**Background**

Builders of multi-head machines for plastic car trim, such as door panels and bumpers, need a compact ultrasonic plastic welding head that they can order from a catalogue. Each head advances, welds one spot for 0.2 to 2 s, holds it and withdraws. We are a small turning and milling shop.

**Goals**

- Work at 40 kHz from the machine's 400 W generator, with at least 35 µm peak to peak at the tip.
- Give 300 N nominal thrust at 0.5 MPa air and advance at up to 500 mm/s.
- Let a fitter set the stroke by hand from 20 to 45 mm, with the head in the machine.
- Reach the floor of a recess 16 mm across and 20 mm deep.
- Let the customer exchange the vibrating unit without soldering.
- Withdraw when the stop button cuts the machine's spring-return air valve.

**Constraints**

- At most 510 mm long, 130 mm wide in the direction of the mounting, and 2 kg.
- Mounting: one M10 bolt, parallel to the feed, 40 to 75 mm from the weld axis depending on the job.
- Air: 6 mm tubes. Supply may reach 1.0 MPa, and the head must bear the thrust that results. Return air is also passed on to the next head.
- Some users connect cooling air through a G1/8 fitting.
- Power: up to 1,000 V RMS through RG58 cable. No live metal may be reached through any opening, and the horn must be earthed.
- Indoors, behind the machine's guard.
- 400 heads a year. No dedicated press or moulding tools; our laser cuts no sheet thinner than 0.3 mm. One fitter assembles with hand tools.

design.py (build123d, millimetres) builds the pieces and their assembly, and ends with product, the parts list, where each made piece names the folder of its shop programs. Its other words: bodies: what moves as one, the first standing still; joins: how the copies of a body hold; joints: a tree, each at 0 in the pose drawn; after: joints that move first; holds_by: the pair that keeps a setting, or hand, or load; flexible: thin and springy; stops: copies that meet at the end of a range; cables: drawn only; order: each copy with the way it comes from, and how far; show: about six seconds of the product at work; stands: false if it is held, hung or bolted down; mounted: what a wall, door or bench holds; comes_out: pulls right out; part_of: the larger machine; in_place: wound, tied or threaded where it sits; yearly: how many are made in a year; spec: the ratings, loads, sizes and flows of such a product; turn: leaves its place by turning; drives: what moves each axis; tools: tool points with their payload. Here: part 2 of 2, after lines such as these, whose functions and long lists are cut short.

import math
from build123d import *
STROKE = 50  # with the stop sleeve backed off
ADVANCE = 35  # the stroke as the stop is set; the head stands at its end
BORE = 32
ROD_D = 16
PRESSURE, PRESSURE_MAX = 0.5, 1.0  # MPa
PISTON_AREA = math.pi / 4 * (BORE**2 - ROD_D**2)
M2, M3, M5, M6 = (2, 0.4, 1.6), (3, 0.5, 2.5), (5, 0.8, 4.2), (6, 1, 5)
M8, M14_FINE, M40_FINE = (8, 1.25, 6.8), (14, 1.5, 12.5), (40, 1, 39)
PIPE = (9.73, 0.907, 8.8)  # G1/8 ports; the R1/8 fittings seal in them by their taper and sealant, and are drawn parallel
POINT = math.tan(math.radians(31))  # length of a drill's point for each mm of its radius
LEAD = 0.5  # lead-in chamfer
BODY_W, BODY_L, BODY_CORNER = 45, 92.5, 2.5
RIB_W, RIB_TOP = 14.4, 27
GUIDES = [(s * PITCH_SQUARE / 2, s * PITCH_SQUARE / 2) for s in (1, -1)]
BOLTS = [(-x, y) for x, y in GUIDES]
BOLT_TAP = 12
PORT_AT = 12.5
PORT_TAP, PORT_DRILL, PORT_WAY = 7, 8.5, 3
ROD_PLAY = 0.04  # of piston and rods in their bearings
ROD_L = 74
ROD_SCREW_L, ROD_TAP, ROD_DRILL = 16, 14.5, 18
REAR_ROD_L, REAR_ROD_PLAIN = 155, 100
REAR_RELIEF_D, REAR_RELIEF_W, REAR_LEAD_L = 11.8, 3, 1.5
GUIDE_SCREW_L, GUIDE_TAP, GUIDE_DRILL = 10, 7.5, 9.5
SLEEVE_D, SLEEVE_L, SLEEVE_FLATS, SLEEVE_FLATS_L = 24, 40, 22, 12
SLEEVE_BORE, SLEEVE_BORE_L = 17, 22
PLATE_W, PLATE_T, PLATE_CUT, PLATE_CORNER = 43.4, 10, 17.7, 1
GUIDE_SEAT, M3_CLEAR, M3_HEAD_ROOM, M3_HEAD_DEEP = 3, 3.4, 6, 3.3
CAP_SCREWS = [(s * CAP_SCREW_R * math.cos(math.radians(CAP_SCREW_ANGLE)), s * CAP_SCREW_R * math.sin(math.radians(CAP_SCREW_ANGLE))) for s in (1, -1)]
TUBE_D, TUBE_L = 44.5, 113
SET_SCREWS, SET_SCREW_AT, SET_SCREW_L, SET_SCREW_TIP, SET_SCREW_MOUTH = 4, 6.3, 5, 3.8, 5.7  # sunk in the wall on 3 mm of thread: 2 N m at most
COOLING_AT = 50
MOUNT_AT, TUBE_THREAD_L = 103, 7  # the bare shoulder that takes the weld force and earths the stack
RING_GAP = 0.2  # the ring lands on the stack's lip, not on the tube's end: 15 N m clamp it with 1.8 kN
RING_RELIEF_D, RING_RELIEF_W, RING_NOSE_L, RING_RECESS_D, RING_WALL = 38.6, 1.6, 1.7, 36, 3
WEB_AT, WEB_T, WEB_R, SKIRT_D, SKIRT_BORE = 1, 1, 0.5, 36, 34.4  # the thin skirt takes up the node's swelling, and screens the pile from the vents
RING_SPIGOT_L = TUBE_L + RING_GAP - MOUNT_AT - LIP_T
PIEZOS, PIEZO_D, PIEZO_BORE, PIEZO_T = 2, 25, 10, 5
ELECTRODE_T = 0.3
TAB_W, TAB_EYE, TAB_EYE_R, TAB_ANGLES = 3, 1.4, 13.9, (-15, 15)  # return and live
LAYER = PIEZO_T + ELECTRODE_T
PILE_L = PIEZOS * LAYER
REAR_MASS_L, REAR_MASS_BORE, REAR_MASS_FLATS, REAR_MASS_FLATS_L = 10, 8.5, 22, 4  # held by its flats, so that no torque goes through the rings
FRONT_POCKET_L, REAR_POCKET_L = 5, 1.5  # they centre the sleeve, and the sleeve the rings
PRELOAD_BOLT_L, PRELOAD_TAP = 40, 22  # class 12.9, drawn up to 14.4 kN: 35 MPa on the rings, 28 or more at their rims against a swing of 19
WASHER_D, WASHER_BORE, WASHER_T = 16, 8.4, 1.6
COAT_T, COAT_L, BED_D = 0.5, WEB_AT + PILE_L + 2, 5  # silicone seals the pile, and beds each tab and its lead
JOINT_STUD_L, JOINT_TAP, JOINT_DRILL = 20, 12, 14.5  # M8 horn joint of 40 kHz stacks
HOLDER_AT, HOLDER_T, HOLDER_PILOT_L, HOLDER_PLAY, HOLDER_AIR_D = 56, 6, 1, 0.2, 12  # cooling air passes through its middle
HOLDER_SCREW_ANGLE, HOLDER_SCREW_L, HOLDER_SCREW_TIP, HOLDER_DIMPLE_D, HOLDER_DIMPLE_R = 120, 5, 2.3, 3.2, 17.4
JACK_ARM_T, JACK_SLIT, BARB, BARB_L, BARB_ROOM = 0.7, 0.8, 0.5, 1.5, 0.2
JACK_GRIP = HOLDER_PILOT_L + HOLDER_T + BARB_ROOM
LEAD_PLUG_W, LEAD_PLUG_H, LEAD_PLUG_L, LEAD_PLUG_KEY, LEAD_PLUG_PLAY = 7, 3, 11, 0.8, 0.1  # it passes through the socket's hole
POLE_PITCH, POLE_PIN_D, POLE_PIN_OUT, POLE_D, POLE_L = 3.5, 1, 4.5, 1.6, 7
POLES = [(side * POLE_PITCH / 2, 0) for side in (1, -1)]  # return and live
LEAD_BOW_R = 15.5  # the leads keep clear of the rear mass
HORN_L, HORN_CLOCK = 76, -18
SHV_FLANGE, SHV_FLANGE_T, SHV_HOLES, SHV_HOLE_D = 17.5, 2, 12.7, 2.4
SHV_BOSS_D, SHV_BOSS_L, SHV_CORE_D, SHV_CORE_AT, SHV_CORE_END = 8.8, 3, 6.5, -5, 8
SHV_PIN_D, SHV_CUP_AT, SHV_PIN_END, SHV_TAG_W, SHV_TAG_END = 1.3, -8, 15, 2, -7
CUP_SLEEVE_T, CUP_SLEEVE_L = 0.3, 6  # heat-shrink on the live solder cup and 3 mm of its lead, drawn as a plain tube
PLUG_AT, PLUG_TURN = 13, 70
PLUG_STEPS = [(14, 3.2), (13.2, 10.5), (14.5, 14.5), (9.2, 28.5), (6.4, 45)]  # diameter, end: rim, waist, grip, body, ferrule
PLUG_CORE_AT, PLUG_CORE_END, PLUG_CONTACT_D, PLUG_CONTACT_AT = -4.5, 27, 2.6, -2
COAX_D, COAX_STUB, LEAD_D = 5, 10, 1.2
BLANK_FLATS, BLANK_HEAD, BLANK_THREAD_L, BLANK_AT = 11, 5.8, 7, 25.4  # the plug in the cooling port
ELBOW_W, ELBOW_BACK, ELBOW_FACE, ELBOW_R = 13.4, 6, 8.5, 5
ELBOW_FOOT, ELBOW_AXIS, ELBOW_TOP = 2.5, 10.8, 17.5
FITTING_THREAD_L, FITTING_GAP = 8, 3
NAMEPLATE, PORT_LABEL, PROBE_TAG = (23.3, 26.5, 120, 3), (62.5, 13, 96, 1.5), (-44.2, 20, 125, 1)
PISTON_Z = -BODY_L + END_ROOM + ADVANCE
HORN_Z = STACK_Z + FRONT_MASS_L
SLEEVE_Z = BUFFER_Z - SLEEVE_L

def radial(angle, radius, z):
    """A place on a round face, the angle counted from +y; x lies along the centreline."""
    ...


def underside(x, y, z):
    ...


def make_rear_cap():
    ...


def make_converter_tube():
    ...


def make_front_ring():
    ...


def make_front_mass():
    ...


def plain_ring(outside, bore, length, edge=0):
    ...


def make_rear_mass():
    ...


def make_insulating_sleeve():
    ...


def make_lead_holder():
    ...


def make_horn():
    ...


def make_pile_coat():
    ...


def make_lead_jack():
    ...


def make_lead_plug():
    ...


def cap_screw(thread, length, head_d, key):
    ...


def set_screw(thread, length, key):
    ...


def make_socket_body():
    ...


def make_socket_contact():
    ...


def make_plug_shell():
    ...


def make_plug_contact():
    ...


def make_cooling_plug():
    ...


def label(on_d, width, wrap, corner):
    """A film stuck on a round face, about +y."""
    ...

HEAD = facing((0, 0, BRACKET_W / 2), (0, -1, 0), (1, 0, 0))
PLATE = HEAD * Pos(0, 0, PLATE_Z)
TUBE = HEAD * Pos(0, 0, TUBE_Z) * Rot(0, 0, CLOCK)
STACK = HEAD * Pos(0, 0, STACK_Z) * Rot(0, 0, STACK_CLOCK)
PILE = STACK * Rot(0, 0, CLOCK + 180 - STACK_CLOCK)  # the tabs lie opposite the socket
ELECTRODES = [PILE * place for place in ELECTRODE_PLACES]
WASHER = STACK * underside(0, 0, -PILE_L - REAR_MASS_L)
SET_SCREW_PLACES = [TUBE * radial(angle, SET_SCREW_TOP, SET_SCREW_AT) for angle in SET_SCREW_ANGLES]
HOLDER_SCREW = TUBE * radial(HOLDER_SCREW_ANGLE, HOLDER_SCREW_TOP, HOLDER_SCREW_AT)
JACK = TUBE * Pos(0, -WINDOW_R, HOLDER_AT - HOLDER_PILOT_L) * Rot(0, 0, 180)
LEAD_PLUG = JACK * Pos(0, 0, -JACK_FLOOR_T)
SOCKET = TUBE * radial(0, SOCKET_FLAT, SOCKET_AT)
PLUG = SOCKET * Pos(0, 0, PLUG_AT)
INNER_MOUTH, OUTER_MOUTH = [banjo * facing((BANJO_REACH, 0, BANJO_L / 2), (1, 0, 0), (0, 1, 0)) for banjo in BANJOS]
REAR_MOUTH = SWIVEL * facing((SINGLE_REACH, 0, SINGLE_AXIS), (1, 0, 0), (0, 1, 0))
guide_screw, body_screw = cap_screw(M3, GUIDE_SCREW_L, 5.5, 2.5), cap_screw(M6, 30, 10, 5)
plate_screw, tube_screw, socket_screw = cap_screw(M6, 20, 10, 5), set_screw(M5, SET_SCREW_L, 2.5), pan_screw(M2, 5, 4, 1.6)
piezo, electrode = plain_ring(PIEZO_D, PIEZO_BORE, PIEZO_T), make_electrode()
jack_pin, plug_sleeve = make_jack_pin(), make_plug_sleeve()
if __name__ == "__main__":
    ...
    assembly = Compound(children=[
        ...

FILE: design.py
        *[PLATE * Pos(x, y, PLATE_T - M3_HEAD_DEEP) * guide_screw for x, y in GUIDES],  # Guide screw
        PLATE * Pos(0, 0, PLATE_T) * make_rear_cap(),  # Rear cap-1
        *[PLATE * underside(x, y, 0) * plate_screw for x, y in CAP_SCREWS],  # Cap screw
        TUBE * make_converter_tube(),  # Converter tube-1
        *[place * tube_screw for place in SET_SCREW_PLACES],  # Tube screw
        TUBE * Pos(0, 0, TUBE_L + RING_GAP) * make_front_ring(),  # Front ring-1
        STACK * make_front_mass(),  # Front mass-1
        *[STACK * Pos(0, 0, -(k + 1) * LAYER) * piezo for k in range(PIEZOS)],  # Piezo ring
        *[place * electrode for place in ELECTRODES],  # Electrode
        STACK * Pos(0, 0, FRONT_POCKET_L) * make_insulating_sleeve(),  # Insulating sleeve-1
        STACK * Pos(0, 0, -PILE_L) * make_rear_mass(),  # Rear mass-1
        WASHER * plain_ring(WASHER_D, WASHER_BORE, WASHER_T),  # Preload washer-1
        WASHER * Pos(0, 0, WASHER_T) * cap_screw(M8, PRELOAD_BOLT_L, 13, 6),  # Preload bolt-1
        PILE * make_pile_coat(),  # Pile coat-1
        TUBE * Pos(0, 0, HOLDER_AT) * make_lead_holder(),  # Lead holder-1
        HOLDER_SCREW * set_screw(M3, HOLDER_SCREW_L, 1.5),  # Holder screw-1
        JACK * make_lead_jack(),  # Lead jack-1
        *[JACK * Pos(x, y) * jack_pin for x, y in POLES],  # Jack pin
        LEAD_PLUG * make_lead_plug(),  # Lead plug-1
        *[LEAD_PLUG * Pos(x, y) * plug_sleeve for x, y in POLES],  # Plug sleeve
        HEAD * underside(0, 0, HORN_Z - JOINT_STUD_L / 2) * set_screw(M8, JOINT_STUD_L, 4),  # Horn stud-1
        HEAD * Pos(0, 0, HORN_Z) * Rot(0, 0, HORN_CLOCK) * make_horn(),  # Horn-1
        SOCKET * make_socket_body(),  # Socket body-1
        SOCKET * Pos(0, 0, SHV_CORE_AT) * plain_ring(SHV_CORE_D, SHV_PIN_D, SHV_CORE_END - SHV_CORE_AT),  # Socket insulator-1
        SOCKET * Pos(0, 0, SHV_CUP_AT) * make_socket_contact(),  # Socket contact-1
        SOCKET * Pos(0, 0, SHV_CORE_AT - CUP_SLEEVE_L) * plain_ring(SHV_PIN_D + 2 * (LEAD + CUP_SLEEVE_T), SHV_PIN_D + 2 * LEAD, CUP_SLEEVE_L),  # Cup sleeve-1
        *[SOCKET * Pos(0, 0, SHV_FLANGE_T) * place * socket_screw for place in GridLocations(SHV_HOLES, SHV_HOLES, 2, 2)],  # Socket screw
        PLUG * make_plug_shell(),  # Plug shell-1
        PLUG * Pos(0, 0, PLUG_CORE_AT) * plain_ring(SHV_CORE_D, PLUG_CONTACT_D, PLUG_CORE_END - PLUG_CORE_AT),  # Plug insulator-1
        PLUG * Pos(0, 0, PLUG_CONTACT_AT) * make_plug_contact(),  # Plug contact-1
        TUBE * radial(0, BLANK_AT, COOLING_AT) * make_cooling_plug(),  # Cooling plug-1
        TUBE * Pos(0, 0, NAMEPLATE[0]) * Rot(0, 0, -90) * label(TUBE_D, *NAMEPLATE[1:]),  # Nameplate-1
        TUBE * Pos(0, 0, PORT_LABEL[0]) * label(TUBE_D, *PORT_LABEL[1:]),  # Port label-1
    ])


def point(place, x=0, y=0, z=0):
    return [round(v, 3) for v in (place * Pos(x, y, z)).position]


def way(place, x=0, y=0, z=1):
    return [round(v, 4) for v in (place * Pos(x, y, z)).position - place.position]


def copies(name, count):
    return [f"{name}-{k + 1}" for k in range(count)]


def made(folder, material, finish, *threads):
    return {"folder": folder, "material": material, "finish": finish, **({"threads": list(threads)} if threads else {})}


def bought(name, material, finish, grams, *threads):
    return {"bought": name, "material": material, "finish": finish, "grams": grams, **({"threads": list(threads)} if threads else {})}


def male(thread, start, end):
    return {"male": True, "d": thread[0], "pitch": thread[1], "from": [0, 0, start], "to": [0, 0, end]}


def female(thread, start, end):
    return {**male(thread, start, end), "male": False}


def put(names, direction, travel):
    return {"put": [names] if isinstance(names, str) else names, "from": direction, "travel": travel}


def pigtail(start, pole, finish):
    """A lead from the rear of the coaxial socket to one pole of the lead plug."""
    return {"d": LEAD_D, "finish": finish, "through": [
        ["slide", point(SOCKET, *start), way(SOCKET, z=-1)], *[["slide", point(LEAD_PLUG, *pole, -deep), FRONT] for deep in (LEAD_PLUG_L, POLE_L)]]}


def lead(pole, tab, bed, finish):
    """A lead from one pole of the jack, past the rear mass and through its bed of silicone, to an electrode's eye."""
    places = [point(JACK, *pole, POLE_L), point(JACK, *pole, JACK_GRIP + BARB_L), point(bed, 0, LEAD_BOW_R, -PILE_L - REAR_MASS_L),
              point(bed, 0, TAB_EYE_R, WEB_AT - COAT_L), point(tab, 0, TAB_EYE_R, ELECTRODE_T / 2)]
    return {"d": LEAD_D, "finish": finish, "through": [["slide", place, FRONT] for place in places]}


def air(mouth, port_z):
    """The passage from a tube, through its fittings and port, into the chamber beneath."""
    return {"of": "air", "bar": 10 * PRESSURE, "in": point(mouth), "out": point(HEAD, 0, BORE / 2 - 1, port_z), "bore": PORT_WAY}


FRONT, REAR, ABOVE, LEFT = [0, -1, 0], [0, 1, 0], [0, 0, 1], [-1, 0, 0]
ALU, HARD_ALU, TITANIUM = "aluminium 6061-T6", "aluminium 7075-T6", "titanium grade 2"
CYLINDER_UNIT = "guided compact air cylinder 32 x 50, double acting, through rod 16 with M14 x 1.5 end, two guide rods and plate, G1/8, 1 to 10 bar"
JACK_UNIT = "high-voltage panel jack, 2 poles at 3.5 mm, keyed, snap-in, 1400 V 1 A"
LEAD_PLUG_UNIT = "high-voltage cable plug, 2 poles at 3.5 mm, keyed and latched, 1400 V 1 A"
SINGLE_UNIT = "push-in elbow R1/8, 6 mm tube, swivelling, 10 bar"
TWIN_UNIT = "push-in double banjo elbow R1/8, two 6 mm tubes, 10 bar"
SOCKET_UNIT = "SHV coaxial panel socket, 17.5 mm flange, 3500 V 10 A"
PLUG_UNIT = "SHV coaxial crimp plug for RG58, 3500 V 10 A"
PER_MM = 360 / M14_FINE[1]  # degrees of sleeve or nut for a millimetre of stroke
SLEEVE_FLOOR_Z = SLEEVE_Z + SLEEVE_L - SLEEVE_BORE_L - ((SLEEVE_BORE - ROD_D + ROD_PLAY) / 2 + LEAD) * POINT
RUN_HOME = round((SLEEVE_FLOOR_Z - PISTON_Z + REAR_ROD_PLAIN) * PER_MM)  # the sleeve's floor on the rod's shoulder: a stroke of 18 mm
BACKED_OFF = (STROKE - ADVANCE) * PER_MM  # the full stroke
OFF_THREAD = math.ceil(SLEEVE_FLOOR_Z - PISTON_Z + REAR_ROD_L) * PER_MM
CYLINDER_FIXED = ["Cylinder body-1", *copies("Guide bush", 2), *copies("Collar", 2), *copies("Circlip", 2)]
THROUGH_ROD, GUIDED_PLATE = ["Piston rod-1", "Rear rod-1"], ["Moving plate-1", *copies("Guide rod", 2), *copies("Guide screw", 2)]
JACK_PARTS, LEAD_PLUG_PARTS = ["Lead jack-1", *copies("Jack pin", 2)], ["Lead plug-1", *copies("Plug sleeve", 2)]
SLIDE = [*THROUGH_ROD, *GUIDED_PLATE, "Rod screw-1", "Rear cap-1", *copies("Cap screw", 2), "Converter tube-1", *copies("Tube screw", SET_SCREWS),
         "Front ring-1", "Front mass-1", *copies("Piezo ring", PIEZOS), *copies("Electrode", PIEZOS), "Insulating sleeve-1", "Rear mass-1", "Preload washer-1",
         "Preload bolt-1", "Pile coat-1", "Lead holder-1", "Holder screw-1", *JACK_PARTS, *LEAD_PLUG_PARTS, "Horn stud-1", "Horn-1", "Socket body-1",
         "Socket insulator-1", "Socket contact-1", "Cup sleeve-1", *copies("Socket screw", 4), "Plug shell-1", "Plug insulator-1", "Plug contact-1", "Cooling plug-1",
         "Nameplate-1", "Port label-1"]
BODY_THREADS = [*[{**female(M6, 0, 0), "from": [x, y, end], "to": [x, y, floor]} for x, y in BOLTS for end, floor in ((0, BOLT_TAP), (BODY_L, BODY_L - BOLT_TAP))],
                *[{**female(PIPE, 0, 0), "from": [0, RIB_TOP, z], "to": [0, RIB_TOP - PORT_TAP, z]} for z in (PORT_AT, BODY_L - PORT_AT)]]
BEDS = [PILE * Rot(0, 0, angle) for angle in TAB_ANGLES]
TIP = point(HEAD, z=HORN_Z + HORN_L)

product = {
    "name": "Ultrasonic spot welding head, 40 kHz, with air cylinder feed",
    "yearly": 400,
    "pieces": {
        "Bracket": made("bracket", ALU, "aluminium"),
        "Stop flange": made("stop_flange", "mild steel S235", "blackened steel"),
        "Stop tube": made("stop_tube", "mild steel S235", "blackened steel"),
        "Stop sleeve": made("stop_sleeve", "free-cutting steel 11SMnPb30", "zinc steel", female(M14_FINE, 0, SLEEVE_L - SLEEVE_BORE_L)),
        "Rear cap": made("rear_cap", ALU, "aluminium"),
        "Converter tube": made("converter_tube", ALU, "#0670ac anodised aluminium", female(M40_FINE, TUBE_L, TUBE_L - TUBE_THREAD_L)),
        "Front ring": made("front_ring", ALU, "aluminium", male(M40_FINE, -RING_RELIEF_W, RING_NOSE_L - RING_SPIGOT_L)),
        "Front mass": made("front_mass", TITANIUM, "titanium"),
        "Rear mass": made("rear_mass", HARD_ALU, "aluminium"),
        "Electrode": made("electrode", "phosphor bronze", "bronze"),
        "Insulating sleeve": made("insulating_sleeve", "PTFE", "white plastic"),
        "Lead holder": made("lead_holder", "phenolic laminate", "#7a4a28 plastic"),
        "Horn": made("horn", HARD_ALU, "aluminium"),
        "Cylinder body": bought(CYLINDER_UNIT, "aluminium 6063-T6", "#d5dae0 anodised aluminium", 251, *BODY_THREADS),
        "Guide bush": bought(CYLINDER_UNIT, "sintered bronze", "bronze", 3.3),
        "Collar": bought(CYLINDER_UNIT, ALU, "#6b6a62 anodised aluminium", 16),
        "Circlip": bought(CYLINDER_UNIT, "spring steel", "blackened spring steel", 3.2),
        "Piston rod": bought(CYLINDER_UNIT, "steel C45", "chrome", 134, female(M8, ROD_L, ROD_L - ROD_TAP)),
        "Rear rod": bought(CYLINDER_UNIT, "steel C45", "#5a5750 steel", 221,
                           male(M14_FINE, -REAR_ROD_PLAIN - REAR_RELIEF_W, -REAR_ROD_L)),
        "Guide rod": bought(CYLINDER_UNIT, "steel C45", "chrome", 22, female(M3, 0, -GUIDE_TAP)),
        "Moving plate": bought(CYLINDER_UNIT, ALU, "#d5dae0 anodised aluminium", 36),
        "Rod screw": bought(CYLINDER_UNIT, "steel", "zinc steel", 9.5, male(M8, 0, -ROD_SCREW_L)),
        "Guide screw": bought(CYLINDER_UNIT, "steel", "zinc steel", 1, male(M3, 0, -GUIDE_SCREW_L)),
        "Stop buffer": bought("urethane rubber washer 28 x 18 x 2, 90 Shore A", "urethane rubber", "#d9c27a rubber", 0.9),
        "Piezo ring": bought("piezo ring PZT-8 25 x 10 x 5, silvered and poled, 1500 V", "ceramic", "#8a8378 ceramic", 15.7),
        "Pile coat": bought("silicone RTV, neutral cure, electrical grade, 20 kV/mm", "silicone", "#b5442e rubber", 1),
        "Lead jack": bought(JACK_UNIT, "PA66", "white plastic", 0.7),
        "Jack pin": bought(JACK_UNIT, "brass", "tin", 0.15),
        "Lead plug": bought(LEAD_PLUG_UNIT, "PA66", "white plastic", 0.2),
        "Plug sleeve": bought(LEAD_PLUG_UNIT, "phosphor bronze", "tin", 0.1),
        "Preload bolt": {"bought": "ISO4762 M8x40 12.9, thread rolled after heat treatment", "finish": "steel"},  # its thread runs through the node
        "Preload washer": {"bought": "ISO7089 M8"},
        "Holder screw": {"bought": "ISO4026 M3x5", "finish": "blackened steel"},
        "Body screw": {"bought": "ISO4762 M6x30", "finish": "blackened steel"},
        "Cap screw": {"bought": "ISO4762 M6x20", "finish": "blackened steel"},
        "Tube screw": {"bought": "ISO4026 M5x5", "finish": "blackened steel"},
        "Horn stud": {"bought": "ISO4026 M8x20", "finish": "blackened steel"},
        "Socket screw": {"bought": "ISO7045 M2x5"},
        "Lock nut": {"bought": "ISO4035 M14x1.5", "finish": "zinc steel"},
        "Socket body": bought(SOCKET_UNIT, "brass", "nickel", 12),
        "Socket insulator": bought(SOCKET_UNIT, "PTFE", "white plastic", 0.9),
        "Socket contact": bought(SOCKET_UNIT, "brass", "gold", 0.3),
        "Cup sleeve": bought("heat-shrink sleeving 3 to 1 mm, cross-linked polyethylene, 20 kV/mm", "polyethylene", "red plastic", 0.014),
        "Plug shell": bought(PLUG_UNIT, "brass", "nickel", 18),
        "Plug insulator": bought(PLUG_UNIT, "PTFE", "white plastic", 1.9),
        "Plug contact": bought(PLUG_UNIT, "brass", "gold", 1.2),
        "Cooling plug": bought("hexagon head blanking plug R1/8, nylon", "PA6", "black plastic", 1.3, male(PIPE, 0, -BLANK_THREAD_L)),
        "Street elbow": bought("street elbow R1/8 male to Rc1/8 female, brass, 10 bar", "brass", "#75624a brass", 17,
                               male(PIPE, ELBOW_FOOT, ELBOW_FOOT - FITTING_THREAD_L),
                               {**female(PIPE, 0, 0), "from": [ELBOW_FACE, 0, ELBOW_AXIS], "to": [ELBOW_FACE - PORT_TAP, 0, ELBOW_AXIS]}),
        "Elbow stud": bought(SINGLE_UNIT, "brass", "#75624a brass", 8, male(PIPE, 0, -FITTING_THREAD_L)),
        "Elbow body": bought(SINGLE_UNIT, "PBT", "#c4c4bc plastic", 3),
        "Elbow collar": {**bought(SINGLE_UNIT, "POM", "#f0735f plastic", 0.4), "flexible": True},
        "Twin stem": bought(TWIN_UNIT, "brass", "#75624a brass", 15, male(PIPE, 0, -FITTING_THREAD_L)),
        **{name: bought(TWIN_UNIT, "PBT", "#c4c4bc plastic", 3.5) for name in ("Inner banjo", "Outer banjo")},
        "Twin collar": {**bought(TWIN_UNIT, "POM", "#f0735f plastic", 0.4), "flexible": True},
        # The three tubes and the coaxial cable run on to the machine, and are drawn cut short
        **{name: bought("polyurethane air tube 6 x 4, 10 bar", "polyurethane", "black plastic", grams)
           for name, grams in (("Advance tube", 0.3), ("Branch tube", 0.4), ("Return tube", 0.6))},
        "Nameplate": bought("self-adhesive foil nameplate 46 x 26.5", "aluminium foil", "#d6d2c6 aluminium", 0.6),
        "Port label": bought("self-adhesive label 37 x 13", "PET", "white plastic", 0.1),
        "Probe tag": bought("self-adhesive label 37 x 20", "PET", "white plastic", 0.2),
    },
    "bodies": {"frame": ["Cylinder body-1"], "slide": SLIDE, "sleeve": ["Stop sleeve-1"], "nut": ["Lock nut-1"]},
    # Against shaking loose: medium threadlocker on the front ring, the screws and the stud's end in the horn; the preload bolt carries current, and stays bare.
    "joins": [
        ["Stop tube-1", "Stop flange-1", "weld"],
        ["Pile coat-1", "Front mass-1", "glue"], ["Pile coat-1", "Rear mass-1", "glue"],  # it cures on them, and on the rings between
        ["Lead jack-1", "Lead holder-1", "snap"], ["Lead plug-1", "Lead jack-1", "snap"],
        ["Socket insulator-1", "Socket body-1", "press"],  # as the socket is sold
        ["Cup sleeve-1", "Socket contact-1", "press"],  # shrunk on, once the lead is soldered
        ["Advance tube-1", "Elbow collar-1", "clamp"], ["Branch tube-1", "Twin collar-1", "clamp"], ["Return tube-1", "Twin collar-2", "clamp"],
        ["Nameplate-1", "Converter tube-1", "glue"], ["Port label-1", "Converter tube-1", "glue"], ["Probe tag-1", "Stop tube-1", "glue"],
    ],
    "joints": [  # the horn's own 40 um, peak to peak, at 40 kHz is no joint here
        {"name": "feed", "type": "slide", "on": "frame", "moves": "slide", "at": point(HEAD), "axis": FRONT, "range": [-ADVANCE, STROKE - ADVANCE],
         "after": {"lock nut": BACKED_OFF, "depth stop": BACKED_OFF}},
        {"name": "depth stop", "type": "screw", "on": "slide", "moves": "sleeve", "at": point(HEAD, z=SLEEVE_Z), "axis": REAR, "pitch": M14_FINE[1],
         "range": [RUN_HOME, OFF_THREAD], "after": {"feed": -ADVANCE, "lock nut": OFF_THREAD}, "holds_by": ["Lock nut-1", "Stop sleeve-1"], "comes_out": True},
        {"name": "lock nut", "type": "screw", "on": "slide", "moves": "nut", "at": point(HEAD, z=SLEEVE_Z), "axis": REAR, "pitch": M14_FINE[1],
         "range": [RUN_HOME, OFF_THREAD], "after": {"feed": -ADVANCE, "depth stop": RUN_HOME}, "comes_out": True},
    ],
    "stops": [{"joint": "feed", "at": -ADVANCE, "between": ["Piston rod-1", "Collar-2"]},
              {"joint": "feed", "at": STROKE - ADVANCE, "between": ["Stop sleeve-1", "Stop buffer-1"]},  # with the sleeve backed off; as it is set, they meet at 0
              {"joint": "depth stop", "at": RUN_HOME, "between": ["Stop sleeve-1", "Rear rod-1"]},
              {"joint": "lock nut", "at": RUN_HOME, "between": ["Lock nut-1", "Stop sleeve-1"]}],
    "drives": [{"joint": "feed", "by": ["Cylinder body-1", "Piston rod-1"], "rated": round(PRESSURE * PISTON_AREA), "peak": round(PRESSURE_MAX * PISTON_AREA), "speed": 500}],
    "tools": [{"on": "Horn-1", "at": TIP, "payload_kg": 0}],  # it carries nothing but its own stack
    # Supply: 40 kHz, up to 1000 V RMS, from the machine's fused and earthed 400 W generator and sequencer relay, by RG58 to the SHV plug.
    # Current: 0.6 A at most, 0.5 A in phase and 0.35 A into the rings' 1.5 nF; the leads are 0.25 mm2 in PTFE, soldered at socket and eyes and crimped at plug and jack.
    # Piezo rings, two in parallel, poled toward each other: red runs from the socket's contact through plug and jack to electrode 2, black from its tag to electrode 1.
    # The front mass returns through electrode 1, the rear mass through the bolt and the front mass.
    # Earth, apart from the black lead: horn, front mass, its clamped lip, the tube's bare shoulder and bare flat, the socket's flange, the cable's screen.
    # Feed: air at 0.5 MPa from the machine's spring-return 5/2 valve, by the advance and return tubes; the branch tube takes return air on to the next head.
    # The head has no sensor or board. It works behind the machine's guard, whose switch and stop button cut generator and valve, and it retracts.
    "cables": [
        {"d": COAX_D, "finish": "black rubber", "through": [["slide", point(PLUG, z=z), way(PLUG)] for z in (PLUG_CORE_END, PLUG_STEPS[-1][1] + COAX_STUB)]},
        pigtail((0, -(SHV_BOSS_D + SHV_CORE_D) / 4, SHV_TAG_END), POLES[0], "black plastic"),
        pigtail((0, 0, SHV_CUP_AT), POLES[1], "red plastic"),
        lead(POLES[0], ELECTRODES[0], BEDS[0], "black plastic"),
        lead(POLES[1], ELECTRODES[1], BEDS[1], "red plastic"),
    ],
    "order": [
        {"put": [*CYLINDER_FIXED, *THROUGH_ROD]},
        {"group": "plate", "steps": [  # plate and guide rods are ordered loose, so that a straight driver reaches the cap screws
            {"put": GUIDED_PLATE}, put("Rear cap-1", FRONT, 20), put(copies("Cap screw", 2), REAR, 30)]},
        put("@plate", FRONT, 160), put("Rod screw-1", FRONT, 40),  # the rod is held by its rear flats, which the stop covers only later
        put("Bracket-1", REAR, 120),
        {"group": "stop", "steps": [{"put": ["Stop flange-1"]}, put("Stop tube-1", REAR, 20), put("Stop buffer-1", REAR, 50)]},  # the buffer after welding and blackening
        put("@stop", REAR, 110), put(copies("Body screw", 2), REAR, 100), put("Stop sleeve-1", REAR, 70), put("Lock nut-1", REAR, 30),
        {"group": "transducer", "steps": [
            {"put": ["Front mass-1"]}, put("Insulating sleeve-1", REAR, 20),
            *[put(f"{name}-{k + 1}", REAR, 20) for k in range(PIEZOS) for name in ("Electrode", "Piezo ring")],
            put("Rear mass-1", REAR, 20), {"group": "bolt", "steps": [{"put": ["Preload bolt-1"]}, put("Preload washer-1", FRONT, 45)]}, put("@bolt", REAR, 45),
            {"put": ["Pile coat-1"], "in_place": "poured"}]},  # once the leads are soldered to the eyes
        {"group": "holder", "steps": [{"put": ["Lead holder-1"]}, put(JACK_PARTS, REAR, 15)]},
        {"group": "converter", "steps": [  # the holder goes in just ahead of the transducer, whose leads end in its jack
            {"put": ["Converter tube-1"]}, put("@holder", FRONT, 70), put("@transducer", FRONT, 55), put("Holder screw-1", way(HOLDER_SCREW), 10), put("Front ring-1", FRONT, 40),
            {"group": "socket", "steps": [{"put": ["Socket body-1", "Socket insulator-1", "Socket contact-1"]}, put("Cup sleeve-1", way(SOCKET, z=-1), 15)]},
            put("@socket", way(SOCKET), 20), put(copies("Socket screw", 4), way(SOCKET), 30),
            put(LEAD_PLUG_PARTS, REAR, 55),  # it hangs on the socket's pigtail, and is pushed home through the tube's open end
            put("Nameplate-1", way(TUBE, 1, 0, 0), 20), put("Port label-1", way(SOCKET), 20), put("Cooling plug-1", way(SOCKET), 15)]},
        put("@converter", FRONT, 30),
        *[put(f"Tube screw-{k + 1}", way(place), 10) for k, place in enumerate(SET_SCREW_PLACES)],
        {"group": "horn", "steps": [{"put": ["Horn-1"]}, put("Horn stud-1", REAR, 20)]},  # the key seats the stud here, before the horn goes on
        put("@horn", FRONT, 20),
        put(copies("Street elbow", 2), ABOVE, 15),
        put(["Elbow stud-1", "Elbow body-1", "Elbow collar-1"], LEFT, 15),
        put(["Twin stem-1", "Inner banjo-1", "Outer banjo-1", *copies("Twin collar", 2)], LEFT, 15),
        put("Advance tube-1", way(REAR_MOUTH), 13), put("Branch tube-1", way(INNER_MOUTH), 13), put("Return tube-1", way(OUTER_MOUTH), 13),
        {**put(["Plug shell-1", "Plug insulator-1", "Plug contact-1"], way(SOCKET), 20), "turn": {"at": point(PLUG), "axis": way(PLUG), "angle": PLUG_TURN}},
        put("Probe tag-1", ABOVE, 15),
    ],
    "show": [
        {"move": {"feed": -ADVANCE}, "seconds": 1}, {"move": {"feed": 0}, "seconds": 0.8}, {"move": {"feed": 0}, "seconds": 1.2},
        {"move": {"feed": -ADVANCE}, "seconds": 1}, {"move": {"feed": 0}, "seconds": 0.8}, {"move": {"feed": 0}, "seconds": 1.2},
    ],
    "stands": False, "mounted": ["Bracket-1"], "part_of": "multi-head ultrasonic plastic welding machine",
    "spec": {
        "grams": 1850,
        "size": [114.5, 459, None],
        "volts": 1000, "watts": 400,
        "mates": [["Converter tube-1", "G1/8"]],  # the cooling port
        "loads": [{"on": "Horn-1", "newtons": round(PRESSURE_MAX * PISTON_AREA), "way": REAR, "at": TIP}, {"in": "Cylinder body-1", "bar": 10 * PRESSURE_MAX}],
        "flows": [air(REAR_MOUTH, PORT_AT - BODY_L), air(OUTER_MOUTH, -PORT_AT)],
    },
}
